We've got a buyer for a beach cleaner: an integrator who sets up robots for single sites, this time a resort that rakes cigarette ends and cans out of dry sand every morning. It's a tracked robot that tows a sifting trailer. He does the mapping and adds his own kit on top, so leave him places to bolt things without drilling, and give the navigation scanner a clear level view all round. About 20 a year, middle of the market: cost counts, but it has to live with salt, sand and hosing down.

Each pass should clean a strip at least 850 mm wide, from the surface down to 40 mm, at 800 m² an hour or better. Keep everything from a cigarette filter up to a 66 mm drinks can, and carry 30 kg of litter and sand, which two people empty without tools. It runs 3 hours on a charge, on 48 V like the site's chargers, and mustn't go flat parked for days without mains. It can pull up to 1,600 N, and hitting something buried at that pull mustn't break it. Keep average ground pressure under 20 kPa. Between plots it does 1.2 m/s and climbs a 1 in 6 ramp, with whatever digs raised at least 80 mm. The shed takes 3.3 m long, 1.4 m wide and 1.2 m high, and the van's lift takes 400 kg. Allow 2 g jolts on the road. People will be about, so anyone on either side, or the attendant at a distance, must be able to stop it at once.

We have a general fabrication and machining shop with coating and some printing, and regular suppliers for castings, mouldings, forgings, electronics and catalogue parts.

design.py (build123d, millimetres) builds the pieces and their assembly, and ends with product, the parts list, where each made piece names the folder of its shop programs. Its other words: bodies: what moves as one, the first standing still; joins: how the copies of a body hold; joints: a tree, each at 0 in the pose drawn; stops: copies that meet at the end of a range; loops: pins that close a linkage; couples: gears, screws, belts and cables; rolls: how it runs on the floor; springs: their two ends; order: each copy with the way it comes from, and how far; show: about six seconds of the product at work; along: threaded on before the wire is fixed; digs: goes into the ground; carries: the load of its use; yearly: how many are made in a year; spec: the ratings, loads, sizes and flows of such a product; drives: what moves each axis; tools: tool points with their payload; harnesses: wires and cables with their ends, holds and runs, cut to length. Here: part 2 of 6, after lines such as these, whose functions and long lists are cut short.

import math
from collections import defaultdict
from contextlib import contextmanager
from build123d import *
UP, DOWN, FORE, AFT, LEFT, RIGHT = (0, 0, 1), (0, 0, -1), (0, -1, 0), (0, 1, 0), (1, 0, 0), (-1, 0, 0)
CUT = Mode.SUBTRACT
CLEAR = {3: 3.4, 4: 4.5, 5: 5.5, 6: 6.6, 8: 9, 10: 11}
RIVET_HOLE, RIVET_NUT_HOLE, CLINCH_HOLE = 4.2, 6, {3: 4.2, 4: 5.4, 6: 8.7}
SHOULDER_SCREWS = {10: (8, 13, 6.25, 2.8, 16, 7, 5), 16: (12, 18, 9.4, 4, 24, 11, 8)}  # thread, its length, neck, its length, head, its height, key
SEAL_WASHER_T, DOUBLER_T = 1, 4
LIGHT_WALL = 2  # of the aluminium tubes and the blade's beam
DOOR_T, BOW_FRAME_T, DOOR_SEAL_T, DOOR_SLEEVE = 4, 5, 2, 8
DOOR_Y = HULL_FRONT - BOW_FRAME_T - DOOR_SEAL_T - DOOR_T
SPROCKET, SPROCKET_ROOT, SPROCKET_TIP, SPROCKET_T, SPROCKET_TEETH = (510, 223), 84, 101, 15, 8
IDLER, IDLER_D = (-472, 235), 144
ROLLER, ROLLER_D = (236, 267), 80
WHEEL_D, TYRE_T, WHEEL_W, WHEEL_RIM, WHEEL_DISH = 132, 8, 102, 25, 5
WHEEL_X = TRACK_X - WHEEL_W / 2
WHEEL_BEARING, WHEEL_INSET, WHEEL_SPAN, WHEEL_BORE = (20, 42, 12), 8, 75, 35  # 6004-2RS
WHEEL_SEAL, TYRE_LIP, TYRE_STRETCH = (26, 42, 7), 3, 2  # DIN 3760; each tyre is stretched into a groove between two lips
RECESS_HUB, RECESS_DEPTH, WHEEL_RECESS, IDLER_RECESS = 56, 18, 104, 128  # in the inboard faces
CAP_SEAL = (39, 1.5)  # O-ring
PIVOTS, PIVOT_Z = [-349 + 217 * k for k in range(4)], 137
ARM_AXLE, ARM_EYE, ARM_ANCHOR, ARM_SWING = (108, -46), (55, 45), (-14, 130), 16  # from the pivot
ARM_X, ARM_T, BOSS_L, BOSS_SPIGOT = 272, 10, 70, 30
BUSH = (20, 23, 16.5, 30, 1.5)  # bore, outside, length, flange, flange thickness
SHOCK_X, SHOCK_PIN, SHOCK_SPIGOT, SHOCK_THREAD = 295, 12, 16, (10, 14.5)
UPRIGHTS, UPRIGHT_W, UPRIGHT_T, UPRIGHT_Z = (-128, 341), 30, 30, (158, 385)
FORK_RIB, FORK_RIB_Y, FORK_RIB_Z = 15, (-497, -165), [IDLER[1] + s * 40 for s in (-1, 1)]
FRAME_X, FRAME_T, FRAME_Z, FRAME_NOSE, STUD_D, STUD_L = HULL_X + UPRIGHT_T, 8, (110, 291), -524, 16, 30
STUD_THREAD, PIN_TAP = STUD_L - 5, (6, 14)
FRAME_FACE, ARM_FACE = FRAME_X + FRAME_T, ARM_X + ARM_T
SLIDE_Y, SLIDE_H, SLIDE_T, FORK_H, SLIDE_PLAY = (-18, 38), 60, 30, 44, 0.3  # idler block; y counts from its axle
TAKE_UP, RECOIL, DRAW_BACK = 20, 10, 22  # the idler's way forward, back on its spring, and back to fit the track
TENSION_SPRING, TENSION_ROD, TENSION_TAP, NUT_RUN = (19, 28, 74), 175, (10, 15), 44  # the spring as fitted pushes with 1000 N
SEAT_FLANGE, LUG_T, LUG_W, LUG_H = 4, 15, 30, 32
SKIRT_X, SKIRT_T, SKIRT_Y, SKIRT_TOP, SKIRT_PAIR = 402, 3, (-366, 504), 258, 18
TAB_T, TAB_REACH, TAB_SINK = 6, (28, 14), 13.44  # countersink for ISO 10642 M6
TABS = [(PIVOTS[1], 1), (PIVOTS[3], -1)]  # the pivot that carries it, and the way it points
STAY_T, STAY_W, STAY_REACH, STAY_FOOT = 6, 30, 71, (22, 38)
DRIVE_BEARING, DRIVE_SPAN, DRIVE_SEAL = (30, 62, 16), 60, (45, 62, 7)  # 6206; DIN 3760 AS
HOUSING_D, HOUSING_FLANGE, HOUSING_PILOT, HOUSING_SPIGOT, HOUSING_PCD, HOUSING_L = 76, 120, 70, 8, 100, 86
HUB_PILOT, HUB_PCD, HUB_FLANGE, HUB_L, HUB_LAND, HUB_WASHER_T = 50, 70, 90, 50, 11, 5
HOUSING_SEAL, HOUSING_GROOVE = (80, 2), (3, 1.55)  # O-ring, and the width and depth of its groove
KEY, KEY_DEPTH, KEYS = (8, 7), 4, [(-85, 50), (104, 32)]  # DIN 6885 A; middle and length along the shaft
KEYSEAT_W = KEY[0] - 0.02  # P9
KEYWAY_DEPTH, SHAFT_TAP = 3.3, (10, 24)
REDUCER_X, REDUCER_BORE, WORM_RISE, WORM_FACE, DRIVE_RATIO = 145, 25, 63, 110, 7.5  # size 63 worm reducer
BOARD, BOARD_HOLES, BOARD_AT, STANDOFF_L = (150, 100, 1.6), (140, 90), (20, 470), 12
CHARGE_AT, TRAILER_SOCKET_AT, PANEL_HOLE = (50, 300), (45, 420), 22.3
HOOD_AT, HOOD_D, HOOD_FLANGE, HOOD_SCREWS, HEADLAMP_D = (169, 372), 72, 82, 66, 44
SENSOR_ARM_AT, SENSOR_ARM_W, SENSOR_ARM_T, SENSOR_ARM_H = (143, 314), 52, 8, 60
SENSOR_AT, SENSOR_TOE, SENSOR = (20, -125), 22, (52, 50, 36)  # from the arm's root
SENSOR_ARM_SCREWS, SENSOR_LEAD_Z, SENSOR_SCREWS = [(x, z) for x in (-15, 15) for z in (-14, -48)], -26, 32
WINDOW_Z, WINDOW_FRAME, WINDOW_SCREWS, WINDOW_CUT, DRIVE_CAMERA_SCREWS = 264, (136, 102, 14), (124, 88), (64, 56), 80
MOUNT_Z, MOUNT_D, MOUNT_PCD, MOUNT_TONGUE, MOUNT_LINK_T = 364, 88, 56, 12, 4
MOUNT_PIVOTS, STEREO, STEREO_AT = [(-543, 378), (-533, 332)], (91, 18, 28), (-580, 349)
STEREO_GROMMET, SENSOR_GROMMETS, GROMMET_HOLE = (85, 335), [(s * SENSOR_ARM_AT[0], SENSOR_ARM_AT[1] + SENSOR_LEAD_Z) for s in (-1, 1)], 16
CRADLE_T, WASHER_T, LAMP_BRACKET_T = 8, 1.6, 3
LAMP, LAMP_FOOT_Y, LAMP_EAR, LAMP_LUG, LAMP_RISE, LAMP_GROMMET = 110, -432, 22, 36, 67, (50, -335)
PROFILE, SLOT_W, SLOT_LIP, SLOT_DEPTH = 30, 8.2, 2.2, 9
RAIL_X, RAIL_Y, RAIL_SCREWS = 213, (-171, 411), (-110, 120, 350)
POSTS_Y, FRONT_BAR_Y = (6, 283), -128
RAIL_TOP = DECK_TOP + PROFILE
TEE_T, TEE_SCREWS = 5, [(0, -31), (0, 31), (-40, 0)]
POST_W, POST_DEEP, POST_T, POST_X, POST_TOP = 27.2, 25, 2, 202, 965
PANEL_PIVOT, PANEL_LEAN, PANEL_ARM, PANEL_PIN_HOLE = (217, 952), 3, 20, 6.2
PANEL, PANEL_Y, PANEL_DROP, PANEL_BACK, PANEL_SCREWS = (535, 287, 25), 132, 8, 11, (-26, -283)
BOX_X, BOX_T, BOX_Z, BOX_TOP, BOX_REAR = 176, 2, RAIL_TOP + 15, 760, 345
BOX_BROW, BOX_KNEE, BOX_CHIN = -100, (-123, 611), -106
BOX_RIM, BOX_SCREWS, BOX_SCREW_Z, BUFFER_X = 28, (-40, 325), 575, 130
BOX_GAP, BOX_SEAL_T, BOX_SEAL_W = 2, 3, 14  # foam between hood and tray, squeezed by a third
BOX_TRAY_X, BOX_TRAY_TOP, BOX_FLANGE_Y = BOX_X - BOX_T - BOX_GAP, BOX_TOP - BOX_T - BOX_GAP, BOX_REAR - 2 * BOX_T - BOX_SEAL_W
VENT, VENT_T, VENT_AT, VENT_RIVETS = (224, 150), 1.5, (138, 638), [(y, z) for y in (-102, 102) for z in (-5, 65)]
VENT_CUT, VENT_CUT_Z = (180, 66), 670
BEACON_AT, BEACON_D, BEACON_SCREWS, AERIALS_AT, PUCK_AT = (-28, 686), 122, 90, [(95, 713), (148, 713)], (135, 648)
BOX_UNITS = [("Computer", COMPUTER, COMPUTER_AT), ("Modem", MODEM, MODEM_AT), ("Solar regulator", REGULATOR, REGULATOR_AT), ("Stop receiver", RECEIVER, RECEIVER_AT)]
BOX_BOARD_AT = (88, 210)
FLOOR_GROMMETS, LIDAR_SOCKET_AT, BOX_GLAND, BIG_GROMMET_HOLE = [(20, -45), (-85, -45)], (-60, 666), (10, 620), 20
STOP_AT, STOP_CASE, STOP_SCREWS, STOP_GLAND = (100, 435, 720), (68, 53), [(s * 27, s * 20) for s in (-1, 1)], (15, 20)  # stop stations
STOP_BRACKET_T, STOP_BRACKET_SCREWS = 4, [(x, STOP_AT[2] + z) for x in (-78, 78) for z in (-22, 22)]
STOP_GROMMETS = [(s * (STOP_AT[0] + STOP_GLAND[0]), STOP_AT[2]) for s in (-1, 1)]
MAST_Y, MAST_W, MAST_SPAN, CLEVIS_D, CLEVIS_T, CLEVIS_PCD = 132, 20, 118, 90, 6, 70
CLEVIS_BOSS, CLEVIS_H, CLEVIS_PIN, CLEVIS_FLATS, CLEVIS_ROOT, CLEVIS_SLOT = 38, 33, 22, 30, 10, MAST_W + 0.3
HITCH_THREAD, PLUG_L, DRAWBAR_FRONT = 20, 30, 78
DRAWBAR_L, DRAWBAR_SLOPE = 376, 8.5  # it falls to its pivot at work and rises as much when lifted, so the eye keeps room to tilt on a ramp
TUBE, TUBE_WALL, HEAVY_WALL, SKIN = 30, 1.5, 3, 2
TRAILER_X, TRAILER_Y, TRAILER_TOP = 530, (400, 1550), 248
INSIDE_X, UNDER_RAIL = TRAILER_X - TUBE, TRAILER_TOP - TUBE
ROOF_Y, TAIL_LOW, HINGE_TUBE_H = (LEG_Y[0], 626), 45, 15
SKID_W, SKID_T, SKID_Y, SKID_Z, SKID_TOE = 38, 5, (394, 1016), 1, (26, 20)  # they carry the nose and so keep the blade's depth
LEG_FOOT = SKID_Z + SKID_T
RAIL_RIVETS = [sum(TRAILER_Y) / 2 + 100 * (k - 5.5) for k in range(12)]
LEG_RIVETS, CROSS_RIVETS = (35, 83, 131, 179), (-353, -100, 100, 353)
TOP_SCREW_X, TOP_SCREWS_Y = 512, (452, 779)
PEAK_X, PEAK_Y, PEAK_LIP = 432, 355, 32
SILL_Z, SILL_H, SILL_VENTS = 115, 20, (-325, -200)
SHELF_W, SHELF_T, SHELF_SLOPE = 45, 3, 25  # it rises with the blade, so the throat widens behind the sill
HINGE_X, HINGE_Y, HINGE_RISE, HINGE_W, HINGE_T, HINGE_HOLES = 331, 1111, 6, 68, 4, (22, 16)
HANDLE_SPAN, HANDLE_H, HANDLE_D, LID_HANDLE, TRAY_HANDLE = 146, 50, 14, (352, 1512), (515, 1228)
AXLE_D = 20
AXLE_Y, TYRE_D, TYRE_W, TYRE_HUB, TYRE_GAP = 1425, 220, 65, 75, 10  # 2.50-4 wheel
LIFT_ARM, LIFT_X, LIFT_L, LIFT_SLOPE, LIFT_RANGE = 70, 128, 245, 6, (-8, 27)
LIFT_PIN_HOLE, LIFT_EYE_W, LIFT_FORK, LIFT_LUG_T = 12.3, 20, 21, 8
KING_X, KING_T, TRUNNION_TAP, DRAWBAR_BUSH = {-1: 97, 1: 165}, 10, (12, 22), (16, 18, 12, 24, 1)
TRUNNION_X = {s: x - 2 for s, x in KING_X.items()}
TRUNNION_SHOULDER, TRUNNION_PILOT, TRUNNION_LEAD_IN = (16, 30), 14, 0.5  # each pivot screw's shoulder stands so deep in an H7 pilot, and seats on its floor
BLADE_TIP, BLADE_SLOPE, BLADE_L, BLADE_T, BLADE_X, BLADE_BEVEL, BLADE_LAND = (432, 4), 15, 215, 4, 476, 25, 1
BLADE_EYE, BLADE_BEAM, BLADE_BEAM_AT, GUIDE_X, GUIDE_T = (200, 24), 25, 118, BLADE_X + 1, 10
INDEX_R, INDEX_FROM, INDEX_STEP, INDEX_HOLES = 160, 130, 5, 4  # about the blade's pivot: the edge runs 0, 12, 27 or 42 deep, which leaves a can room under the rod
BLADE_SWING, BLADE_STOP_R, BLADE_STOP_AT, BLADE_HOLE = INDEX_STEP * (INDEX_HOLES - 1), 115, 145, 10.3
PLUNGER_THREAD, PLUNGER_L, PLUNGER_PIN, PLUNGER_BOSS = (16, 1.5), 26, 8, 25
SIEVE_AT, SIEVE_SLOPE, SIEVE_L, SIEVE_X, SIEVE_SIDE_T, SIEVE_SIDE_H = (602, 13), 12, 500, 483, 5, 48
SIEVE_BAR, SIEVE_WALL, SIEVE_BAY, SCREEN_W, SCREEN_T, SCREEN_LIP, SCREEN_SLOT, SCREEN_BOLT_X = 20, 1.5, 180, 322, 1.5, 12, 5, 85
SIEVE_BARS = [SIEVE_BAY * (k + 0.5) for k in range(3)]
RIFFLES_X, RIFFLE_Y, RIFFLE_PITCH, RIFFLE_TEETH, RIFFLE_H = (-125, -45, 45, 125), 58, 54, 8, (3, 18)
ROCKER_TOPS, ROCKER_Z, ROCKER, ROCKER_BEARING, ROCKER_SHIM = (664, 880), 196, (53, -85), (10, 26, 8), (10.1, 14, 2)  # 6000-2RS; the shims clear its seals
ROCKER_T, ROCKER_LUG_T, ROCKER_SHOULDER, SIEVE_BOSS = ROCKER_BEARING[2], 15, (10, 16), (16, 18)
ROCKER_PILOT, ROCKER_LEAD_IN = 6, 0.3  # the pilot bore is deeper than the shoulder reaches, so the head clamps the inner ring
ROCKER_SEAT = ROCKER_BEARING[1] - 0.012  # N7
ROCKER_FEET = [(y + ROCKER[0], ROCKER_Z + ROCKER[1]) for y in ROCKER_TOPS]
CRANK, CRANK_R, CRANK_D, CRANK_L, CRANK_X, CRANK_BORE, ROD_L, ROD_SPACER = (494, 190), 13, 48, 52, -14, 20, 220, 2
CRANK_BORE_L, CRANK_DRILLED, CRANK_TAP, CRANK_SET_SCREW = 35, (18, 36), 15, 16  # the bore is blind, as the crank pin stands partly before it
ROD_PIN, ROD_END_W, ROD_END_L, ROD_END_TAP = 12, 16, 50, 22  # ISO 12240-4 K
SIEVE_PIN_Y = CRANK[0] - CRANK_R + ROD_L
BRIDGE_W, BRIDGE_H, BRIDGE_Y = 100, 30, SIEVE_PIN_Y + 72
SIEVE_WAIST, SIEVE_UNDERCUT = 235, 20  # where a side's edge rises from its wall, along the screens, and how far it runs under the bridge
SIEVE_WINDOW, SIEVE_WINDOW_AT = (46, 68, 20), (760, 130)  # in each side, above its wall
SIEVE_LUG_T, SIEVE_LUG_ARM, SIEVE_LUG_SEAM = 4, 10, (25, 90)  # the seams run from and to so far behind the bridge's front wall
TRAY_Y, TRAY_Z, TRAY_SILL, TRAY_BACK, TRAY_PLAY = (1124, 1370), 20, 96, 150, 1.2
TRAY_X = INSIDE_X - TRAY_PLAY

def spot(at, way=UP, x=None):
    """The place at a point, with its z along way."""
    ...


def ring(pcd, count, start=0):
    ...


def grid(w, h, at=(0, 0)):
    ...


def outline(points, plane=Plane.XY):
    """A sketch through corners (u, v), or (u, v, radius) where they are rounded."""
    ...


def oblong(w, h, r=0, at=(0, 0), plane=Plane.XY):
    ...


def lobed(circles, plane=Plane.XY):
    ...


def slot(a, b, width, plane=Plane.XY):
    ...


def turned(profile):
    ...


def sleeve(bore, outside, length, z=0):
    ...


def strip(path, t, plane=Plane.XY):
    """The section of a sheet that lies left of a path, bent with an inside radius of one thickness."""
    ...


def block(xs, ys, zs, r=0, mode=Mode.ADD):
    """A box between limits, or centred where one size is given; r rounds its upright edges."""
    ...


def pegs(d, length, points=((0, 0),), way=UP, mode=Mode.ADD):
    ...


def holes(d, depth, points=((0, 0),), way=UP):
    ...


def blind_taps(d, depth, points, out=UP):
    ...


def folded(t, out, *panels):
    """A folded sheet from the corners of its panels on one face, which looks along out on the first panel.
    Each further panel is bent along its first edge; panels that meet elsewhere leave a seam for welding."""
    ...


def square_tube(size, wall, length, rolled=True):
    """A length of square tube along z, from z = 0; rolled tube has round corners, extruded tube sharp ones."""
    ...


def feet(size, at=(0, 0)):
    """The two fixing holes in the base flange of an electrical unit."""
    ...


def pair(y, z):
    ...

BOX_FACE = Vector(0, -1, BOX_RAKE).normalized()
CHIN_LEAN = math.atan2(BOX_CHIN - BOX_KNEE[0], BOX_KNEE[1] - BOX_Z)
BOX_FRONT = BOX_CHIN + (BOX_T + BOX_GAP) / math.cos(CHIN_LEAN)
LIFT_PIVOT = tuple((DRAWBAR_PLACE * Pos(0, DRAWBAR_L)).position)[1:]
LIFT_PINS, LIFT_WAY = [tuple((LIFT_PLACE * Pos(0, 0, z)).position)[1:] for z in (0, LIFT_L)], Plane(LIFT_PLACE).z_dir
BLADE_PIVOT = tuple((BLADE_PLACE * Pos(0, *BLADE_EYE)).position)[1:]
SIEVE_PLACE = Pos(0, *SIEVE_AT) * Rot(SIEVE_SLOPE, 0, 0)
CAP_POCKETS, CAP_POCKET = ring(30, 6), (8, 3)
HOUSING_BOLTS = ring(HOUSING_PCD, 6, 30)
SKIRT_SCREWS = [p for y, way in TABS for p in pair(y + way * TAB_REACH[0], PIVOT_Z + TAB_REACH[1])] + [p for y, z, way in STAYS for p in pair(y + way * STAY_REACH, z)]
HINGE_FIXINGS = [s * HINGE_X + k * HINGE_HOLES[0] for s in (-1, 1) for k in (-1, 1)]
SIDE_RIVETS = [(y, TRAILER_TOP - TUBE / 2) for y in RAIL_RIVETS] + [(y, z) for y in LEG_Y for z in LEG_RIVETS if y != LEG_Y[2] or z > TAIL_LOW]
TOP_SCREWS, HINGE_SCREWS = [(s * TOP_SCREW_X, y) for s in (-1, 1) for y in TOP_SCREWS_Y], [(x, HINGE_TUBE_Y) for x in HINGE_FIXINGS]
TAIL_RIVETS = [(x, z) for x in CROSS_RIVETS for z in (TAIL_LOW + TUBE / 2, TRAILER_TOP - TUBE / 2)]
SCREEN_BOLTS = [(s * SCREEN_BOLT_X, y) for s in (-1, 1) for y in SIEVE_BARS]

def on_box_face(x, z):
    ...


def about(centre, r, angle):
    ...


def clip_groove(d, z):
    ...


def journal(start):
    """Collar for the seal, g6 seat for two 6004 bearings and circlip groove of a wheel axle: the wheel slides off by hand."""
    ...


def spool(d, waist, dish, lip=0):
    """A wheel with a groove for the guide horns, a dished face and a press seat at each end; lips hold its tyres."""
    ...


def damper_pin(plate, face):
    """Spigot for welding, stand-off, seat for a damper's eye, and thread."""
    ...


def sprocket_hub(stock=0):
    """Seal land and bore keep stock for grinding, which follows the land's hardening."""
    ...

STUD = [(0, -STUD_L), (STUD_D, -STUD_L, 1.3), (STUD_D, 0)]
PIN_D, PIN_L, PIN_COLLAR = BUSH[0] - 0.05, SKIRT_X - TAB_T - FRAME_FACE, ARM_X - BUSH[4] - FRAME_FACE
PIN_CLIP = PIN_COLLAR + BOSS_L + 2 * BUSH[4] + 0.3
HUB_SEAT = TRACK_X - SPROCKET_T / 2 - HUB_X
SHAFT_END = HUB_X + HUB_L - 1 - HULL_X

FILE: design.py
PIVOT_PIN = [*STUD, (30, 0, 0.3), (30, PIN_COLLAR, 0.3), (PIN_D, PIN_COLLAR), *clip_groove(PIN_D, PIN_CLIP), (PIN_D, PIN_L, 1), (0, PIN_L)]
ROLLER_AXLE = [*STUD, *journal(WHEEL_X - FRAME_FACE)]
WHEEL_AXLE = [(0, -ARM_T), (19.8, -ARM_T, 1), (19.8, 0), *journal(WHEEL_X - ARM_FACE)]
PIVOT_BOSS = [(BUSH[1], 0, 0.5), (BOSS_SPIGOT - 0.2, 0, 0.5), (BOSS_SPIGOT - 0.2, ARM_T), (34, ARM_T), (34, BOSS_L, 1), (BUSH[1], BOSS_L, 0.5)]
ANCHOR_PIN, DAMPER_PIN = damper_pin(FRAME_T, FRAME_FACE), damper_pin(ARM_T, ARM_FACE)
ROAD_WHEEL = spool(WHEEL_D - 2 * TYRE_T, 54, 88, TYRE_LIP)
IDLER_WHEEL = spool(IDLER_D, 56, 92)
CARRIER_ROLLER = spool(ROLLER_D, 45, 56)
CAP_SPIGOT, CAP_GROOVE = WHEEL_BEARING[1] + 0.03, WHEEL_BEARING[1] - 1.6 * CAP_SEAL[1]  # the O-ring is squeezed by a fifth
HUB_CAP = [(0, -6), (CAP_SPIGOT, -6, 0.5), (CAP_SPIGOT, -4), (CAP_GROOVE, -4), (CAP_GROOVE, -2), (CAP_SPIGOT, -2), (CAP_SPIGOT, 0), (50, 0), (50, 7, 2), (0, 7)]
DRIVE_SEAT, DRIVE_JOURNAL = DRIVE_BEARING[1] - 0.03, DRIVE_BEARING[0] + 0.01  # N7 and k6
DRIVE_HOUSING = [(DRIVE_SEAT, -HOUSING_SPIGOT, 0.5), (HOUSING_PILOT - 0.05, -HOUSING_SPIGOT, 1), (HOUSING_PILOT - 0.05, 0),  # the spigot passes the wall and centres the reducer
                 (HOUSING_FLANGE, 0, 0.5), (HOUSING_FLANGE, UPRIGHT_T, 0.5), (HOUSING_D, UPRIGHT_T), (HOUSING_D, HOUSING_L, 1),
                 (DRIVE_SEAT, HOUSING_L, 1), (DRIVE_SEAT, DRIVE_SPAN), (55, DRIVE_SPAN), (55, DRIVE_BEARING[2]), (DRIVE_SEAT, DRIVE_BEARING[2])]
SEAT_L = SEAT_FLANGE + TENSION_SPRING[2] - RECOIL
SPRING_SEAT = [(CLEAR[10], 0), (LUG_W, 0, 0.5), (LUG_W, SEAT_FLANGE, 0.5), (18, SEAT_FLANGE), (18, SEAT_L, 1), (CLEAR[10], SEAT_L)]
DRIVE_SHAFT = [(0, -125), (REDUCER_BORE - 0.02, -125, 1), (REDUCER_BORE - 0.02, -6), (37, -6, 0.5), (37, 0, 0.5), (DRIVE_JOURNAL, 0), (DRIVE_JOURNAL, SHAFT_END, 1), (0, SHAFT_END)]
BEARING_SPACER = [(30.4, 0, 0.3), (37, 0, 0.3), (37, DRIVE_SPAN - DRIVE_BEARING[2], 0.3), (30.4, DRIVE_SPAN - DRIVE_BEARING[2], 0.3)]


def lathe_piece(profile):
    with BuildPart() as piece:
        revolve(turned(profile), Axis.Z)
    return piece.part


def make_pivot_pin():
    with BuildPart() as pin:
        revolve(turned(PIVOT_PIN), Axis.Z)
        blind_taps(*PIN_TAP, [(0, 0, PIN_L)])
    return pin.part


def make_roller_axle():
    return lathe_piece(ROLLER_AXLE)


def make_wheel_axle():
    return lathe_piece(WHEEL_AXLE)


def make_pivot_boss():
    return lathe_piece(PIVOT_BOSS)


def make_anchor_pin():
    return lathe_piece(ANCHOR_PIN)


def make_damper_pin():
    return lathe_piece(DAMPER_PIN)


def make_nose_spacer():
    """Props a fork rib against the hull behind the idler"""
    with BuildPart() as spacer:
        revolve(sleeve(8, UPRIGHT_W, UPRIGHT_T - FORK_RIB), Axis.Z)
    return spacer.part


def make_fork_rib():
    """Welded behind a prong of the frame, it takes the overhung idler's moment"""
    with BuildPart() as rib:
        block(FORK_RIB, FORK_RIB_Y, FORK_RIB)
    return rib.part


def make_swing_arm():
    with BuildPart() as arm:
        extrude(lobed([(0, 0, 25), (*ARM_AXLE, 21), (*ARM_EYE, 17)]), ARM_T)
        holes(BOSS_SPIGOT, ARM_T)
        holes(WHEEL_BEARING[0], ARM_T, [ARM_AXLE])
        holes(SHOCK_SPIGOT, ARM_T, [ARM_EYE])
        holes(48, ARM_T, [(54, -1)])  # lightens it
    return arm.part


def recessed_wheel(profile, recess):
    with BuildPart() as wheel:
        revolve(turned(profile), Axis.Z)
        revolve(sleeve(RECESS_HUB, recess, RECESS_DEPTH), Axis.Z, mode=CUT)
    return wheel.part


def make_road_wheel():
    return recessed_wheel(ROAD_WHEEL, WHEEL_RECESS)


def make_road_tyre():
    with BuildPart() as tyre:
        revolve(sleeve(WHEEL_D - 2 * TYRE_T - TYRE_STRETCH, WHEEL_D, WHEEL_RIM - 2 * TYRE_LIP), Axis.Z)
    return tyre.part


def make_idler():
    return recessed_wheel(IDLER_WHEEL, IDLER_RECESS)


def make_carrier_roller():
    return lathe_piece(CARRIER_ROLLER)


def make_hub_cap():
    with BuildPart() as cap:
        revolve(turned(HUB_CAP), Axis.Z)
        holes(*CAP_POCKET, [(u, v, 7) for u, v in CAP_POCKETS], DOWN)
    return cap.part


def make_idler_block():
    """Its two grooves ride on the frame's fork; z = 0 is the face that carries the axle"""
    with BuildPart() as slide:
        block(SLIDE_Y, SLIDE_H, (-SLIDE_T, 0))
        for s in (-1, 1):
            block(SLIDE_Y, (s * (FORK_H / 2 - SLIDE_PLAY), s * SLIDE_H / 2), (FRAME_X - ARM_FACE - SLIDE_PLAY, FRAME_FACE - ARM_FACE + SLIDE_PLAY), mode=CUT)
        holes(WHEEL_BEARING[0], SLIDE_T, way=DOWN)
        blind_taps(TENSION_TAP[0], TENSION_TAP[1] + 3, [(SLIDE_Y[1], 0, FRAME_X + FRAME_T / 2 - ARM_FACE)], LEFT)
    return slide.part


def make_tension_lug():
    with BuildPart() as lug:
        block(LUG_W, LUG_T, LUG_H)
        holes(CLEAR[10], LUG_T, [(0, -LUG_T / 2)], AFT)
    return lug.part


def make_spring_seat():
    """Guides the tension spring; its end meets the lug when the track pulls hard in reverse"""
    return lathe_piece(SPRING_SEAT)


def make_drive_housing():
    with BuildPart() as housing:
        revolve(turned(DRIVE_HOUSING), Axis.Z)
        holes(CLEAR[8], UPRIGHT_T, HOUSING_BOLTS)
        revolve(sleeve(sum(HOUSING_SEAL) - HOUSING_GROOVE[0], sum(HOUSING_SEAL) + HOUSING_GROOVE[0], HOUSING_GROOVE[1]), Axis.Z, mode=CUT)
    return housing.part


def make_drive_shaft():
    with BuildPart() as shaft:
        revolve(turned(DRIVE_SHAFT), Axis.Z)
        for (z, length), d in zip(KEYS, (REDUCER_BORE, DRIVE_BEARING[0])):
            run = (length - KEY[0]) / 2
            extrude(slot((0, z - run), (0, z + run), KEYSEAT_W, Plane.YZ.offset(d / 2 - KEY_DEPTH)), KEY_DEPTH, LEFT, mode=CUT)
        blind_taps(*SHAFT_TAP, [(0, 0, SHAFT_END)])
    return shaft.part


def make_bearing_spacer():
    return lathe_piece(BEARING_SPACER)


def make_sprocket_hub():
    with BuildPart() as hub:
        revolve(turned(sprocket_hub()), Axis.Z)
        block((0, DRIVE_BEARING[0] / 2 + KEYWAY_DEPTH), KEY[0], (0, HUB_L), mode=CUT)
        holes(8, HUB_SEAT, ring(HUB_PCD, 6))
    return hub.part


def make_hub_washer():
    with BuildPart() as washer:
        revolve(sleeve(CLEAR[10], 44, HUB_WASHER_T), Axis.Z)
    return washer.part


def make_sprocket():
    tooth = [(SPROCKET_ROOT - 5, -16), (SPROCKET_TIP, -7, 5), (SPROCKET_TIP, 7, 5), (SPROCKET_ROOT - 5, 16)]
    with BuildPart() as sprocket:
        pegs(2 * SPROCKET_ROOT, SPROCKET_T)
        extrude([Rot(0, 0, 360 * k / SPROCKET_TEETH) * outline(tooth) for k in range(SPROCKET_TEETH)], SPROCKET_T, UP)
        holes(HUB_PILOT, SPROCKET_T)
        holes(CLEAR[8], SPROCKET_T, ring(HUB_PCD, 6))
        holes(32, SPROCKET_T, ring(HOUSING_PCD + 12, len(HOUSING_BOLTS), 30))  # a key reaches the reducer's screws through these
    return sprocket.part


def make_skirt():
    (front, rear), top, vent = SKIRT_Y, SKIRT_TOP, 3
    hem = [(front, 139, 8), (PIVOTS[0] + 15, 139, 20)]
    for y in PIVOTS[1:]:
        hem += [(y - 120, 186, 105), (y, 87, 55)] if y == PIVOTS[1] else [(y - 108, 174, 100), (y, 89, 55)]
    hem += [(395, 169, 110), (rear + 4, 149, 12), (rear - 14, top - 8, 14), (420, top + 2, 60), (ROLLER[0], top), (-265, top, 30), (front, 221, 14)]
    vents = [((y, 210), (y, 240)) for y in [*range(-246, -145, 20), *range(316, 407, 18)]]
    vents += [((y - 13, 209), (y, 237)) for y in range(-38, 179, 18)]
    vents += [((y - half, z + 9 * k), (y + half, z + 9 * k)) for y, z, half in ((PIVOTS[1], 152, 8), (PIVOTS[2], 162, 15), (PIVOTS[3], 152, 8)) for k in range(3)]
    with BuildPart() as skirt:
        extrude(outline(hem), SKIRT_T)
        holes(ROLLER_D + 30, SKIRT_T, [(ROLLER[0] + 4, ROLLER[1] + 14)])
        extrude([slot(a, b, vent) for a, b in vents], SKIRT_T, UP, mode=CUT)
        with BuildSketch():
            for start in (20, 200):
                SlotArc(Edge.make_circle(21, Plane((-329, 185, 0)), start, start + 140), vent)
        extrude(amount=SKIRT_T, mode=CUT)
        holes(CLEAR[6], SKIRT_T, SKIRT_SCREWS)
        holes(9, SKIRT_T, [(y, PIVOT_Z - 8) for y, _ in TABS])
        holes(16, SKIRT_T, [(PIVOTS[2], PIVOT_Z)])
    return skirt.part


def make_skirt_stay():
    """A U from the frame (x = 0) out to the skirt"""
    span = SKIRT_X - FRAME_FACE
    with BuildPart() as stay:
        extrude(strip([(0, STAY_FOOT[1] + 10), (0, 0), (span, 0), (span, STAY_REACH + 20)], STAY_T), STAY_W / 2, both=True)
        holes(6, STAY_T, [(0, y) for y in STAY_FOOT], LEFT)
        holes(6, STAY_T, [(span, y) for y, _ in pair(STAY_REACH, 0)], RIGHT)
    return stay.part


def make_skirt_tab():
    """Sits on a pivot pin's end, with a pair of tapped holes to either side"""
    reach, rise = TAB_REACH[0] + SKIRT_PAIR / 2, TAB_REACH[1]
    with BuildPart() as tab:
        extrude(lobed([(0, 0, 14), (reach, rise, 9), (-reach, rise, 9)]), TAB_T)
        holes(6, TAB_T, pair(TAB_REACH[0], rise) + pair(-TAB_REACH[0], rise))
        with Locations((0, 0, TAB_T)):
            CounterSinkHole(CLEAR[6] / 2, TAB_SINK / 2, counter_sink_angle=90)
    return tab.part


# ---------------------------------------------------------------- nose fittings

def make_lamp_hood():
    """Stands on z = 0; its visor is longest at +y."""
    flange, wall, short, long = 5, 3, 22, 62
    r = HOOD_D / 2
    with BuildPart() as hood:
        pegs(HOOD_D, long)
        extrude(outline([(-r, short), (2, short + 6, 25), (r - 12, long), (-r, long)], Plane.YZ), r, both=True, mode=CUT)
        block(HOOD_FLANGE, HOOD_FLANGE, (0, flange), 9)
        holes(HOOD_D - 2 * wall, long, [(0, 0, flange)])
        holes(HEADLAMP_D + 0.6, flange)
        holes(HEADLAMP_D + 10.6, 2)  # traps the lamp's rim
        holes(CLEAR[4], flange, grid(HOOD_SCREWS, HOOD_SCREWS))
    return hood.part


def sensor_place(s=1):
    """The sensor head's top face, from its arm's root."""
    return Pos(s * SENSOR_AT[0], SENSOR_AT[1], -SENSOR_ARM_T) * Rot(0, 0, s * SENSOR_TOE)


def make_left_sensor_arm():
    half, t, h, rib, knee = SENSOR_ARM_W / 2, SENSOR_ARM_T, SENSOR_ARM_H, 5, -75
    tips = [tuple((sensor_place() * Pos(s * half, -SENSOR[1] / 2 - 2)).position)[:2] for s in (-1, 1)]
    with BuildPart() as arm:
        extrude(outline([(half, 0), (-half, 0), (-half, knee - 5, 110), (*tips[0], 3), (*tips[1], 3), (half, knee + 5, 60)]), t, DOWN)
        block(2 * half, (-t, 0), (-h, 0))
        for x in (-half, half - rib):
            extrude(outline([(0, 0), (-56, 0), (-56, -t - 1), (-t - 6, -t - 6, 28), (-t - 1, -h), (0, -h)], Plane.YZ.offset(x)), rib, LEFT)
        holes(CLEAR[4], t, [(x, 0, z) for x, z in SENSOR_ARM_SCREWS], FORE)
        holes(GROMMET_HOLE + 5, t, [(0, 0, SENSOR_LEAD_Z)], FORE)
        holes(CLEAR[3], t, [(sensor_place() * Pos(s * SENSOR_SCREWS / 2, 0)).position for s in (-1, 1)])
    return arm.part


def make_right_sensor_arm():
    return mirror(make_left_sensor_arm(), Plane.YZ)


def make_camera_bezel():
    w, h, deep = WINDOW_FRAME
    with BuildPart() as bezel:
        block(w, h, (0, 5), 5)
        block(w - 24, h - 16, (0, deep), 5)
        block(w - 24, (h / 2 - 14, h / 2 - 8), (0, deep + 10), 2)  # rain brow
        block(w - 36, h - 28, (0, deep), 3, CUT)
        holes(CLEAR[4], 5, grid(*WINDOW_SCREWS))
    return bezel.part


def make_mount_base():
    """Round flange with a tongue; z points forward and y up."""
    eye = (MOUNT_PIVOTS[0][1] - MOUNT_Z, DOOR_Y - MOUNT_PIVOTS[0][0])
    with BuildPart() as base:
        revolve(turned([(0, 0), (MOUNT_D, 0), (MOUNT_D, 7, 2), (76, 7), (74, 18, 3), (44, 20), (40, 38, 3), (0, 38)]), Axis.Z)
        extrude(lobed([(4, 34, 10), (*eye, 10)], Plane.YZ), MOUNT_TONGUE / 2, both=True)
        holes(CLEAR[5], MOUNT_TONGUE, [(-MOUNT_TONGUE / 2, *eye)], LEFT)
        holes(CLEAR[4], 20, ring(MOUNT_PCD, 3, 90))
        holes(8.5, 14, [(u, v, 8) for u, v in ring(MOUNT_PCD, 3, 90)])
    return base.part


def make_mount_link():
    span = math.dist(*MOUNT_PIVOTS)
    with BuildPart() as link:
        extrude(slot((0, 0), (span, 0), 20), MOUNT_LINK_T)
        holes(CLEAR[5], MOUNT_LINK_T, [(0, 0), (span, 0)])
    return link.part


def make_camera_cradle():
    """Its origin is the middle of the camera's underside."""
    eye = (MOUNT_PIVOTS[1][0] - STEREO_AT[0], MOUNT_PIVOTS[1][1] - STEREO_AT[1])
    with BuildPart() as cradle:
        block(50, (-10, 20), (-CRADLE_T, 0), 4)
        extrude(lobed([(20, -13, 9), (*eye, 10)], Plane.YZ), MOUNT_TONGUE / 2, both=True)
        block(50, (STEREO[1] / 2 + 0.3, 14), (0, 8))  # fence that keeps the camera square
        holes(CLEAR[5], MOUNT_TONGUE, [(-MOUNT_TONGUE / 2, *eye)], LEFT)
        holes(CLEAR[6], CRADLE_T, way=DOWN)
    return cradle.part


def make_lamp_bracket():
    t, w = LAMP_BRACKET_T, 26
    x = LAMP_LUG / 2 + t
    with BuildPart() as bracket:
        extrude(strip([(-x, LAMP_EAR + 9), (-x, 0), (x, 0), (x, LAMP_EAR + 9)], t, Plane.XZ), w / 2, both=True)
        fillet(bracket.edges().filter_by(Axis.X).group_by(Axis.Z)[-1], 12)
        holes(CLEAR[8], t)
        holes(CLEAR[6], 2 * x, [(-x, 0, LAMP_EAR)], LEFT)
    return bracket.part


def make_lamp_doubler():
    """Backs the cover under the lamp"""
    with BuildPart() as doubler:
        revolve(sleeve(CLEAR[8], 60, DOUBLER_T), Axis.Z)
    return doubler.part


# ---------------------------------------------------------------- deck frame, box and mast

def slot_profile():
    """The corners of the 30 x 30 section, with its one slot toward +x."""
    h, neck, lip, floor = PROFILE / 2, SLOT_W / 2, PROFILE / 2 - SLOT_LIP, PROFILE / 2 - SLOT_DEPTH
    half = [(-h, 1 - h), (1 - h, -h), (h - 1, -h), (h, 1 - h), (h, -neck), (lip, -neck), (lip, -8.2), (10, -8.2), (floor, -4.4)]
    return half + [(u, -v) for u, v in half[::-1]]


def make_deck_rail():
    with BuildPart() as rail:
        extrude(outline(slot_profile()), RAIL_Y[1] - RAIL_Y[0])
        holes(6, PROFILE - SLOT_DEPTH, [(-PROFILE / 2, 0, y - RAIL_Y[0]) for y in RAIL_SCREWS], LEFT)  # screwed from under the cover
    return rail.part


def make_cross_bar():
    with BuildPart() as bar:
        extrude(outline(slot_profile()), 2 * RAIL_X - PROFILE)
    return bar.part


def make_tee_plate():
    h, arm, leg = PROFILE / 2, 42, -52
    with BuildPart() as tee:
        extrude(outline([(h, -arm, 3), (h, arm, 3), (-h, arm, 3), (leg, h - 2, 3), (leg, 2 - h, 3), (-h, -arm, 3)]), TEE_T)
        holes(CLEAR[6], TEE_T, TEE_SCREWS)
    return tee.part

def make_panel_post():
    """A channel, open to +x, in which the panel's arm folds."""
    foot = RAIL_TOP + TEE_T
    height, half = POST_TOP - foot, POST_W / 2
    with BuildPart() as post:
        extrude(strip([(POST_DEEP, half), (0, half), (0, -half), (POST_DEEP, -half)], POST_T), height, UP)
        extrude([slot((0, z), (0, z + 22), 5, Plane.YZ) for z in range(28, 380, 54)], POST_T, LEFT, mode=CUT)
        fillet(post.edges().filter_by(Axis.Y).group_by(Axis.Z)[-1].group_by(Axis.X)[-1], 10)
        holes(6.3, POST_W, [(PANEL_PIVOT[0] - POST_X, -half, PANEL_PIVOT[1] - foot)], AFT)
    return post.part


ARM_TAIL, ARM_MITRE, ARM_DROP = 11, 11.3, 295  # the mitred tail meets the post's web when the panel is level


def make_panel_arm():
    """Hangs from its pivot at the origin; the panel lies on its +x face."""
    x = PANEL_BACK - PANEL_ARM / 2
    with BuildPart() as arm:
        block((x - PANEL_ARM / 2, PANEL_BACK), PANEL_ARM, (-ARM_DROP, 2 * ARM_TAIL))
        block((x - PANEL_ARM / 2 + LIGHT_WALL, PANEL_BACK - LIGHT_WALL), PANEL_ARM - 2 * LIGHT_WALL, (-ARM_DROP, 2 * ARM_TAIL), mode=CUT)
        split(bisect_by=Plane(Pos(x, 0, ARM_TAIL) * Rot(0, -ARM_MITRE, 0)), keep=Keep.BOTTOM)
        holes(PANEL_PIN_HOLE, PANEL_ARM, [(0, -PANEL_ARM / 2)], AFT)
        holes(CLEAR[4], PANEL_ARM, [(PANEL_BACK, 0, z) for z in PANEL_SCREWS], RIGHT)
    return arm.part


def make_box_tray():
    """Its front rim leans with the hood's chin, and its rear wall is flanged all round; the corners are welded tight"""
    x, y0, y1, y2, z, rim, top = BOX_TRAY_X, BOX_FRONT, BOX_REAR, BOX_FLANGE_Y, BOX_Z, BOX_Z + BOX_RIM, BOX_TRAY_TOP
    lip = y0 - BOX_RIM * math.tan(CHIN_LEAN)
    with BuildPart() as tray:
        add(folded(BOX_T, DOWN, [(-x, y0, z), (x, y0, z), (x, y1, z), (-x, y1, z)], [(-x, y0, z), (x, y0, z), (x, lip, rim), (-x, lip, rim)],
                   *([(s * x, y0, z), (s * x, y1, z), (s * x, y1, rim), (s * x, lip, rim)] for s in (-1, 1)),
                   [(u, y1, v) for u, v in ((-x, z), (x, z), (x, rim), (x, top), (-x, top), (-x, rim))], [(-x, y1, top), (x, y1, top), (x, y2, top), (-x, y2, top)],
                   *([(s * x, y1, rim + 1), (s * x, y1, top), (s * x, y2, top), (s * x, y2, rim + 1)] for s in (-1, 1))))
        for s in (-1, 1):
            holes(CLINCH_HOLE[4], BOX_T, [(s * x, y, BOX_SCREW_Z) for y in BOX_SCREWS], (-s, 0, 0))
        holes(CLEAR[6], BOX_T, [(s * BUFFER_X, y, z) for s in (-1, 1) for y in POSTS_Y])
        holes(CLINCH_HOLE[4], BOX_T, [(*p, z) for _, size, at in BOX_UNITS for p in feet(size, at)])
        holes(CLINCH_HOLE[3], BOX_T, [(*p, z) for p in grid(*BOARD_HOLES, BOX_BOARD_AT)])
        holes(BIG_GROMMET_HOLE, BOX_T, [(*p, z) for p in FLOOR_GROMMETS])
        for d, points in ((PANEL_HOLE, [LIDAR_SOCKET_AT]), (25.4, [BOX_GLAND]), (GROMMET_HOLE, STOP_GROMMETS), (CLINCH_HOLE[4], STOP_BRACKET_SCREWS)):
            holes(d, BOX_T, [(u, y1, v) for u, v in points], FORE)
    return tray.part


def make_box_side_gasket():
    """Runs along the tray's rim and up its rear flange"""
    low, rim, rear, top = BOX_Z + 2 * BOX_T, BOX_Z + BOX_RIM, BOX_FLANGE_Y + BOX_SEAL_W, BOX_TRAY_TOP + BOX_GAP
    front = [(BOX_FRONT - BOX_GAP - (z - BOX_Z) * math.tan(CHIN_LEAN), z) for z in (rim, low)]
    with BuildPart() as gasket:
        extrude(outline([*front, (rear, low), (rear, top - 1), (BOX_FLANGE_Y, top - 1), (BOX_FLANGE_Y, rim, 3)]), BOX_SEAL_T, UP)
        holes(DOOR_SLEEVE, BOX_SEAL_T, [(y, BOX_SCREW_Z) for y in BOX_SCREWS])
    return gasket.part


def make_box_cross_gasket():
    """One lies on the tray's front rim and one on its top flange"""
    with BuildPart() as gasket:
        block(2 * BOX_TRAY_X, BOX_SEAL_W, (0, BOX_SEAL_T))
    return gasket.part


def make_stop_bracket():
    """Holds a stop station to either side, clear of the solar panels' rear edges; z = 0 is the buttons' height"""
    t, (x, y, z), end = STOP_BRACKET_T, STOP_AT, STOP_AT[1] + STOP_CASE[0] / 2 + 2
    with BuildPart() as bracket:
        extrude(strip([(-x, end), (-x, BOX_REAR), (x, BOX_REAR), (x, end)], t), STOP_CASE[0] / 2, both=True)
        holes(CLEAR[4], t, [(u, BOX_REAR, v - z) for u, v in STOP_BRACKET_SCREWS], AFT)
        for s in (-1, 1):
            holes(CLEAR[4], t, [(s * x, y + u, s * v) for u, v in STOP_SCREWS], (-s, 0, 0))
    return bracket.part


def beacon_screws():
    return [on_box_face(BEACON_AT[0] + s * BEACON_SCREWS / 2, BEACON_AT[1]) for s in (-1, 1)]


def make_box_hood():
    """Its corner seams, drawn open, are welded tight and dressed"""
    x, brow, chin, tail = BOX_X, (BOX_BROW, BOX_TOP), (BOX_CHIN, BOX_Z), (BOX_REAR + 5, BOX_TOP)

    def across(a, b):
        return [(-x, *a), (x, *a), (x, *b), (-x, *b)]

    with BuildPart() as hood:
        add(folded(BOX_T, UP, across(brow, tail), across(brow, BOX_KNEE), across(BOX_KNEE, chin),
                   *([(s * x, *p) for p in (brow, tail, (tail[0], BOX_Z), chin, BOX_KNEE)] for s in (-1, 1))))
        for s in (-1, 1):
            inward = (-s, 0, 0)
            holes(CLEAR[4], BOX_T, [(s * x, y, BOX_SCREW_Z) for y in BOX_SCREWS], inward)
            holes(RIVET_HOLE, BOX_T, [(s * x, VENT_AT[0] + u, VENT_AT[1] + v) for u, v in VENT_RIVETS], inward)
            extrude(oblong(*VENT_CUT, 6, (VENT_AT[0], VENT_CUT_Z), Plane.YZ.offset(s * x)), BOX_T, inward, mode=CUT)
        holes(CLEAR[5], BOX_T, [(u, MAST_Y + v, BOX_TOP) for u, v in ring(CLEVIS_PCD, 4, 45)], DOWN)
        holes(CLEAR[5], BOX_T, beacon_screws() + [on_box_face(*p) for p in (*AERIALS_AT, PUCK_AT)], -BOX_FACE)
    return hood.part


def make_vent_plate():
    t = VENT_T
    with BuildPart() as plate:
        block(*VENT, (0, t), 4)
        extrude([slot((u, 14), (u, 58), 3) for u in range(-80, 81, 10)], t, UP, mode=CUT)  # behind the solar panel
        holes(RIVET_HOLE, t, VENT_RIVETS)
    return plate.part


MAST_CLEVIS = [(0, 0), (CLEVIS_D, 0, 0.5), (CLEVIS_D, CLEVIS_T, 1.5), (CLEVIS_BOSS, CLEVIS_T), (CLEVIS_BOSS, CLEVIS_H, 2), (0, CLEVIS_H)]


def make_mast_clevis():
    with BuildPart() as clevis:
        revolve(turned(MAST_CLEVIS), Axis.Z)
        block(CLEVIS_SLOT, CLEVIS_BOSS, (CLEVIS_ROOT, CLEVIS_H), mode=CUT)
        for s in (-1, 1):
            block((s * CLEVIS_FLATS / 2, s * CLEVIS_BOSS), CLEVIS_BOSS, (CLEVIS_ROOT, CLEVIS_H), mode=CUT)
        holes(CLEAR[6], CLEVIS_FLATS, [(-CLEVIS_FLATS / 2, 0, CLEVIS_PIN)], LEFT)
        holes(CLEAR[5], CLEVIS_T, ring(CLEVIS_PCD, 4, 45))
    return clevis.part


def make_mast_doubler():
    """Backs the box's roof under the mast"""
    with BuildPart() as doubler:
        pegs(160, DOUBLER_T)
        holes(CLEAR[5], DOUBLER_T, ring(CLEVIS_PCD, 4, 45))
    return doubler.part


def make_mast():
    """Its square ends seat on the clevis floors, which keeps it upright."""
    end = CLEVIS_PIN - CLEVIS_ROOT
    with BuildPart() as mast:
        square_tube(MAST_W, LIGHT_WALL, MAST_SPAN + 2 * end, rolled=False)
        holes(CLEAR[6], MAST_W, [(-MAST_W / 2, 0, z) for z in (end, end + MAST_SPAN)], LEFT)
    return mast.part


# ---------------------------------------------------------------- trailer

def frame_tube(length, rivets, wall=TUBE_WALL):
    """Frame tube along z, with rivet holes in its +x wall. Cavity wax goes in through these, and sealed rivets close them."""
    with BuildPart() as tube:
        square_tube(TUBE, wall, length)
        holes(RIVET_HOLE, wall, [(TUBE / 2, 0, z) for z in rivets], RIGHT)
    return tube.part


def flat_tube(height):
    """A shallow tube across the frame, centred on z = 0; y is up."""
    block(TUBE, height, 2 * INSIDE_X, 2 * TUBE_WALL)
    block(TUBE - 2 * TUBE_WALL, height - 2 * TUBE_WALL, 2 * INSIDE_X, TUBE_WALL, CUT)


def make_left_top_rail():
    with BuildPart() as rail:
        add(frame_tube(TRAILER_Y[1] - TRAILER_Y[0], [y - TRAILER_Y[0] for y in RAIL_RIVETS]))
        holes(RIVET_NUT_HOLE, TUBE_WALL, [(TOP_SCREW_X - INSIDE_X - TUBE / 2, -TUBE / 2, y - TRAILER_Y[0]) for y in TOP_SCREWS_Y], AFT)
    return rail.part


def make_right_top_rail():
    return mirror(make_left_top_rail(), Plane.XZ)


def make_frame_leg():
    return frame_tube(UNDER_RAIL - LEG_FOOT, [z - LEG_FOOT for z in LEG_RIVETS])


def make_tail_leg():
    """Short, as the tail dips when the nose is lifted"""
    return frame_tube(UNDER_RAIL - TAIL_LOW, [z - TAIL_LOW for z in LEG_RIVETS if z > TAIL_LOW])


def make_cross_tube():
    return frame_tube(2 * INSIDE_X, [INSIDE_X + x for x in CROSS_RIVETS])


def make_roof_tube():
    return frame_tube(2 * INSIDE_X, [INSIDE_X + CROSS_RIVETS[-1]], HEAVY_WALL)


def make_sill():
    with BuildPart() as sill:
        flat_tube(SILL_H)
        holes(RIVET_HOLE, TUBE_WALL, [(-TUBE / 2, 0, x) for x in SILL_VENTS], LEFT)
    return sill.part


def make_hinge_tube():
    with BuildPart() as tube:
        flat_tube(HINGE_TUBE_H)
        holes(RIVET_NUT_HOLE, TUBE_WALL, [(0, HINGE_TUBE_H / 2, x) for x in HINGE_FIXINGS], FORE)
    return tube.part


def make_tube_cap():
    """Welded into or onto each open end of the frame's tubes."""
    with BuildPart() as cap:
        block(TUBE - 2 * TUBE_WALL - 0.2, TUBE - 2 * TUBE_WALL - 0.2, (0, TUBE_WALL), TUBE_WALL)
    return cap.part


def make_skid():
    (front, rear), (run, rise) = SKID_Y, SKID_TOE
    with BuildPart() as skid:
        extrude(strip([(front - run, rise), (front, 0), (rear, 0), (rear + run, rise)], SKID_T, Plane.YZ), SKID_W / 2, both=True)
    return skid.part


def pivot_plate(back):
    """Stands between the sill and the front roof tube, with an eye for the drawbar; back is the rest of its edge, from below."""
    (y, z), front = LIFT_PIVOT, TRAILER_Y[0]
    with BuildPart() as plate:
        extrude(outline([(front + TUBE, SILL_Z), *back, (front + TUBE, UNDER_RAIL), (front, UNDER_RAIL), (front, z + 40, 20), (y - 19, z + 16, 16), (y - 19, z - 17, 16),
                         (y + 12, z - 17, 16), (front, SILL_Z - 15), (front, SILL_Z)]), KING_T, UP)
        holes(DRAWBAR_BUSH[1], KING_T, [LIFT_PIVOT])
    return plate.part


def make_king_post():
    return pivot_plate([])


def make_lift_plate():
    """Leads the actuator's thrust from the second roof tube back to the drawbar's pivot"""
    front, rear, top = ROOF_Y[0] + TUBE / 2, ROOF_Y[1] - TUBE / 2, TRAILER_TOP - 4
    return pivot_plate([(front + 45, 195, 40), (rear, 210), (rear, top), (front, top)])


def make_drawbar():
    with BuildPart() as drawbar:
        square_tube(TUBE, HEAVY_WALL, DRAWBAR_L - TUBE / 2 - DRAWBAR_FRONT)
    return drawbar.part


def make_drawbar_trunnion():
    """Its pilots take the lift's thrust from the shoulders of two ISO 7379 screws, whose threads only keep them in."""
    with BuildPart() as trunnion:
        block(TUBE, TUBE, [s * x for s, x in TRUNNION_X.items()])
        for s, x in TRUNNION_X.items():
            with Locations(spot((0, 0, s * x), (0, 0, s))):
                CounterSinkHole(TRUNNION_SHOULDER[0] / 2, TRUNNION_SHOULDER[0] / 2 + TRUNNION_LEAD_IN, TRUNNION_PILOT, 90)
            blind_taps(*TRUNNION_TAP, [(0, 0, s * (x - TRUNNION_PILOT))], (0, 0, s))
    return trunnion.part


def lift_eye(reach, foot):
    """One side of a fork for the actuator: the pin is at the origin, and the foot lies reach away along y."""
    with BuildPart() as eye:
        extrude(outline([(-14, -14, 12), (14, -14, 12), (foot / 2, reach), (-foot / 2, reach)]), LIFT_LUG_T)
        holes(LIFT_PIN_HOLE, LIFT_LUG_T)
    return eye.part


def make_lift_horn():
    return lift_eye(LIFT_ARM - TUBE / 2, 28)


def make_lift_lug():
    return lift_eye(UNDER_RAIL - LIFT_PINS[1][1], 24)


def make_axle_post():
    with BuildPart() as post:
        square_tube(TUBE, HEAVY_WALL, UNDER_RAIL - TYRE_D / 2 + TUBE)
        holes(AXLE_D, TUBE, [(TUBE / 2, 0, TUBE)], RIGHT)
    return post.part


DRAWBAR_PLUG = [(0, 0), (40, 0, 4), (40, PLUG_L, 1), (0, PLUG_L)]
STUB_AXLE = [(0, -TUBE), (19.8, -TUBE, 1), (19.8, 0), (25, 0), (25, TYRE_GAP, 0.5), (19.97, TYRE_GAP),
             *clip_groove(19.97, TYRE_GAP + TYRE_HUB), (19.97, TYRE_GAP + TYRE_HUB + 5, 1), (0, TYRE_GAP + TYRE_HUB + 5)]
CRANK_DISC = [(CRANK_BORE, 0, 0.5), (CRANK_D, 0, 1), (CRANK_D, CRANK_L, 1), (0, CRANK_L), (0, CRANK_DRILLED[1] + 0.18 * CRANK_DRILLED[0]), CRANK_DRILLED,
              (CRANK_DRILLED[0], CRANK_BORE_L), (CRANK_BORE, CRANK_BORE_L)]


def make_drawbar_plug():
    with BuildPart() as plug:
        revolve(turned(DRAWBAR_PLUG), Axis.Z)
        holes(HITCH_THREAD, PLUG_L)
    return plug.part


def make_stub_axle():
    return lathe_piece(STUB_AXLE)


def make_trailer_side():
    front, rear, low = TRAILER_Y[0], TRAILER_Y[1] + SKIN, 4
    edge = [(front - 4, low, 4), (590, low, 200), (765, 32, 500), (930, low, 150), (1015, low, 100), (1140, 36, 400), (1345, 12, 200),
            (rear, TAIL_LOW - 4, 6), (rear, TRAILER_TOP, 2), (front - 4, TRAILER_TOP, 2), (front - 42, 135, 330)]
    with BuildPart() as side:
        extrude(outline(edge), SKIN)
        holes(RIVET_HOLE, SKIN, SIDE_RIVETS)
        holes(34, SKIN, [(AXLE_Y, TYRE_D / 2)])
    return side.part


def make_trailer_top():
    x, rear, z = TRAILER_X - 1, HINGE_Y - 1, SKIN
    peak = [(-x, TRAILER_Y[0] - 5), (-PEAK_X, PEAK_Y), (PEAK_X, PEAK_Y), (x, TRAILER_Y[0] - 5)]
    with BuildPart() as top:
        add(folded(SKIN, UP, [(*p, z) for p in (*peak, (x, rear), (-x, rear))],
                   *([(*a, z), (*b, z), (*b, z - PEAK_LIP), (*a, z - PEAK_LIP)] for a, b in zip(peak, peak[1:]))))
        holes(CLEAR[4], SKIN, TOP_SCREWS + HINGE_SCREWS)
    return top.part


def make_trailer_lid():
    x, notch, front, ear, rear, z = TRAILER_X, TRAY_X - 5, HINGE_Y + 1, TRAY_Y[1] + 4, TRAILER_Y[1] + 7, SKIN
    half = [(notch, front), (notch, ear), (x, ear), (x, rear)]
    with BuildPart() as lid:
        add(folded(SKIN, UP, [(*p, z) for p in half + [(-u, v) for u, v in half[::-1]]], [(-x, rear, z), (x, rear, z), (x, rear, -20), (-x, rear, -20)]))
        holes(RIVET_HOLE, SKIN, [(u, HINGE_Y + HINGE_HOLES[1]) for u in HINGE_FIXINGS])
        holes(CLEAR[5], SKIN, [(s * LID_HANDLE[0] + k * HANDLE_SPAN / 2, LID_HANDLE[1]) for s in (-1, 1) for k in (-1, 1)])
    return lid.part


def make_tail_plate():
    with BuildPart() as tail:
        block(2 * TRAILER_X - 1, (TAIL_LOW, TRAILER_TOP - 2), (0, SKIN), 2)
        holes(RIVET_HOLE, SKIN, TAIL_RIVETS)
    return tail.part


def make_shelf():
    with BuildPart() as shelf:
        block(2 * INSIDE_X, (0, SHELF_W), (-SHELF_T, 0))
    return shelf.part


def make_blade_guide():
    """Hangs under both roof tubes, with the blade's pivot, its stop and its depth holes."""
    front, rear, (y, z) = ROOF_Y[0] - TUBE / 2, ROOF_Y[1] + TUBE / 2, BLADE_PIVOT
    with BuildPart() as guide:
        extrude(outline([(front, UNDER_RAIL), (front, UNDER_RAIL - 20, 5), (y - 8, z - 14, 14), (y + 14, z - 14, 13), (rear, UNDER_RAIL)]), GUIDE_T, UP)
        holes(8, GUIDE_T, [BLADE_PIVOT, about(BLADE_PIVOT, BLADE_STOP_R, BLADE_STOP_AT)])
        holes(PLUNGER_PIN + 0.2, GUIDE_T, [about(BLADE_PIVOT, INDEX_R, INDEX_FROM + k * INDEX_STEP) for k in range(INDEX_HOLES)])
        extrude(outline([(y - 84, UNDER_RAIL - 15, 10), (y - 84, z + 76, 20), (y - 12, z + 24, 12), (y - 6, UNDER_RAIL - 15, 10)]), GUIDE_T, UP, mode=CUT)
    return guide.part


def make_blade():
    """Lies flat, with its edge along x at y = 0. It turns about its crest, which so stays over the sieve at every depth."""
    def on_cheek(r, angle):
        return about(BLADE_EYE, r, angle - BLADE_SLOPE)

    x, end = BLADE_X, BLADE_STOP_AT - BLADE_SLOPE
    cheek = [(30, 0), (BLADE_L, 0), (BLADE_L, 40), *(on_cheek(INDEX_R + 18, INDEX_FROM + s * 6) for s in (-1, 1)), on_cheek(BLADE_STOP_R + 25, BLADE_STOP_AT), (30, 20)]
    with BuildPart() as blade:
        add(folded(BLADE_T, DOWN, [(-x, 0, 0), (x, 0, 0), (x, BLADE_L, 0), (-x, BLADE_L, 0)], *([(s * x, *p) for p in cheek] for s in (-1, 1))))
        with BuildSketch(Plane.YZ):
            SlotArc(Edge.make_circle(BLADE_STOP_R, Plane((*BLADE_EYE, 0)), end - BLADE_SWING, end), BLADE_HOLE)
        extrude(amount=x, both=True, mode=CUT)
        holes(BLADE_HOLE, 2 * x, [(-x, *BLADE_EYE)], LEFT)
        holes(PLUNGER_THREAD[0] + 0.5, 2 * x, [(-x, *on_cheek(INDEX_R, INDEX_FROM))], LEFT)
        extrude(outline([(0, BLADE_LAND), ((BLADE_T - BLADE_LAND) / math.tan(math.radians(BLADE_BEVEL)), BLADE_T), (0, BLADE_T)], Plane.YZ), x, both=True, mode=CUT)
    return blade.part


def make_blade_beam():
    """Stiffens the blade behind its edge."""
    with BuildPart() as beam:
        square_tube(BLADE_BEAM, LIGHT_WALL, 2 * (BLADE_X - 2 * BLADE_T))
    return beam.part


def make_plunger_boss():
    with BuildPart() as boss:
        revolve(sleeve(PLUNGER_THREAD[0], PLUNGER_BOSS, PLUNGER_L - BLADE_T), Axis.Z)
    return boss.part


def make_sieve_side():
    """Waisted under the bridge, so that it flexes in plain metal and not at the bridge's seam"""
    def along(s, h, r=0):
        return *tuple((SIEVE_PLACE * Pos(0, s, h)).position)[1:], r

    (first, middle, last), bar = SIEVE_BARS, SIEVE_BAR
    front, rear = (BRIDGE_Y + s * (BRIDGE_W / 2 + 6) for s in (-1, 1))
    under, top = (CRANK[1] + s * (BRIDGE_H / 2 + 5) for s in (-1, 1))
    below = [along(0, 0), along(first - 1.5 * bar, 0, 20), along(first - bar, -bar), along(first + bar, -bar), along(first + 1.5 * bar, 0, 20), along(middle - 2 * bar, 0, 20),
             along(middle - bar, -bar), along(last + bar / 2, -bar), along(last + bar / 2, 0), along(SIEVE_L, 0)]
    above = [along(SIEVE_L, SIEVE_SIDE_H, 5), along(SIEVE_WAIST, SIEVE_SIDE_H, 25), (rear - SIEVE_UNDERCUT, under - 2, 10), (rear, under, 5), (rear, top, 5), (front, top, 5),
             (ROCKER_FEET[0][0] - 20, ROCKER_FEET[0][1] + 10, 20), along(0, SCREEN_LIP)]
    with BuildPart() as side:
        extrude(outline(below + above), SIEVE_SIDE_T)
        extrude(oblong(*SIEVE_WINDOW, SIEVE_WINDOW_AT), SIEVE_SIDE_T, mode=CUT)
        holes(SIEVE_BOSS[0] + 0.2, SIEVE_SIDE_T, ROCKER_FEET)
    return side.part


def pivot_bore(length):
    """The hole for a rocker's ISO 7379 screw: an H7 pilot for its shoulder, and its thread from there on."""
    d = ROCKER_SHOULDER[0]
    thread = SHOULDER_SCREWS[d][0]
    return turned([(0, 0), (d + 2 * ROCKER_LEAD_IN, 0), (d, ROCKER_LEAD_IN), (d, ROCKER_PILOT), (thread, ROCKER_PILOT + 0.3 * (d - thread)), (thread, length), (0, length)])


def make_sieve_boss():
    """Welded through the sieve's side, it locates a rocker's shoulder screw, which clamps the inner ring to its face."""
    with BuildPart() as boss:
        pegs(*SIEVE_BOSS)
        revolve(pivot_bore(SIEVE_BOSS[1]), Axis.Z, mode=CUT)
    return boss.part


def make_sieve_bar():
    with BuildPart() as bar:
        square_tube(SIEVE_BAR, SIEVE_WALL, 2 * SIEVE_X)
        holes(CLEAR[4], SIEVE_BAR, [(SIEVE_BAR / 2, 0, SIEVE_X + k * SCREEN_W + s * SCREEN_BOLT_X) for k in (-1, 0, 1) for s in (-1, 1)], RIGHT)
    return bar.part


def make_sieve_bridge():
    """Lies with its wide side along the rod, which pushes and pulls at its middle."""
    with BuildPart() as bridge:
        block(BRIDGE_H, BRIDGE_W, (0, 2 * SIEVE_X), 2 * SIEVE_WALL)
        block(BRIDGE_H - 2 * SIEVE_WALL, BRIDGE_W - 2 * SIEVE_WALL, (0, 2 * SIEVE_X), SIEVE_WALL, CUT)
        holes(RIVET_HOLE, SIEVE_WALL, [(BRIDGE_H / 2, 0, 40)], RIGHT)  # vent
    return bridge.part


def make_sieve_lug():
    """One cheek of the rod's fork. It straddles the bridge and is TIG welded along its top and bottom walls; its throat stands clear of the front wall"""
    reach, half = BRIDGE_Y - BRIDGE_W / 2 - SIEVE_PIN_Y, BRIDGE_H / 2
    start, end = (reach + y for y in SIEVE_LUG_SEAM)
    edge = [(-15, 14, 10), (6, half + SIEVE_LUG_ARM, 20), (start + 5, half + SIEVE_LUG_ARM, 20), (end, half + 3)]
    with BuildPart() as lug:
        extrude(outline([(y, -z, *r) for y, z, *r in edge] + edge[::-1]), SIEVE_LUG_T, UP)
        block((reach, end), BRIDGE_H + 0.2, (0, SIEVE_LUG_T), mode=CUT)
        block((reach - 4, start), BRIDGE_H + 3, (0, SIEVE_LUG_T), 4, CUT)
        holes(ROD_PIN + 0.3, SIEVE_LUG_T)
    return lug.part


def make_screen():
    """One of three slotted screens with a lip in front: 5 mm openings hold back a cigarette filter"""
    rows, columns = [SIEVE_BAY / 2 * (k + 0.5) for k in range(5)], 31
    with BuildPart() as screen:
        extrude(strip([(0, SCREEN_LIP), (0, 0), (SIEVE_L, 0)], SCREEN_T, Plane.YZ), (SCREEN_W - 0.5) / 2, both=True)
        with BuildSketch(), Locations(*[(0, y) for y in rows]), GridLocations(2 * SCREEN_SLOT, 0, columns, 1):
            Rectangle(SCREEN_SLOT, 72)
        extrude(amount=SCREEN_T, mode=CUT)
        holes(CLEAR[4], SCREEN_T, SCREEN_BOLTS)
    return screen.part


def make_riffle():
    """A saw-tooth strip that stands on a screen"""
    teeth = [((k + j) * RIFFLE_PITCH, h) for k in range(RIFFLE_TEETH) for j, h in enumerate(RIFFLE_H)]
    with BuildPart() as riffle:
        extrude(outline([(0, 0), (RIFFLE_TEETH * RIFFLE_PITCH, 0), *teeth[::-1]]), SCREEN_T, UP)
    return riffle.part


def make_rocker():
    eyes = [(0, 0), (math.hypot(*ROCKER), 0)]
    with BuildPart() as rocker:
        extrude(slot(*eyes, 20), ROCKER_T)
        pegs(38, ROCKER_T, eyes)
        holes(ROCKER_SEAT, ROCKER_T, eyes)
    return rocker.part


def make_rocker_lug():
    top = UNDER_RAIL - ROCKER_Z
    with BuildPart() as lug:
        extrude(outline([(-14, -13, 10), (14, -13, 10), (24, top), (-24, top)]), ROCKER_LUG_T)
        revolve(pivot_bore(ROCKER_LUG_T), Axis.Z, mode=CUT)
    return lug.part
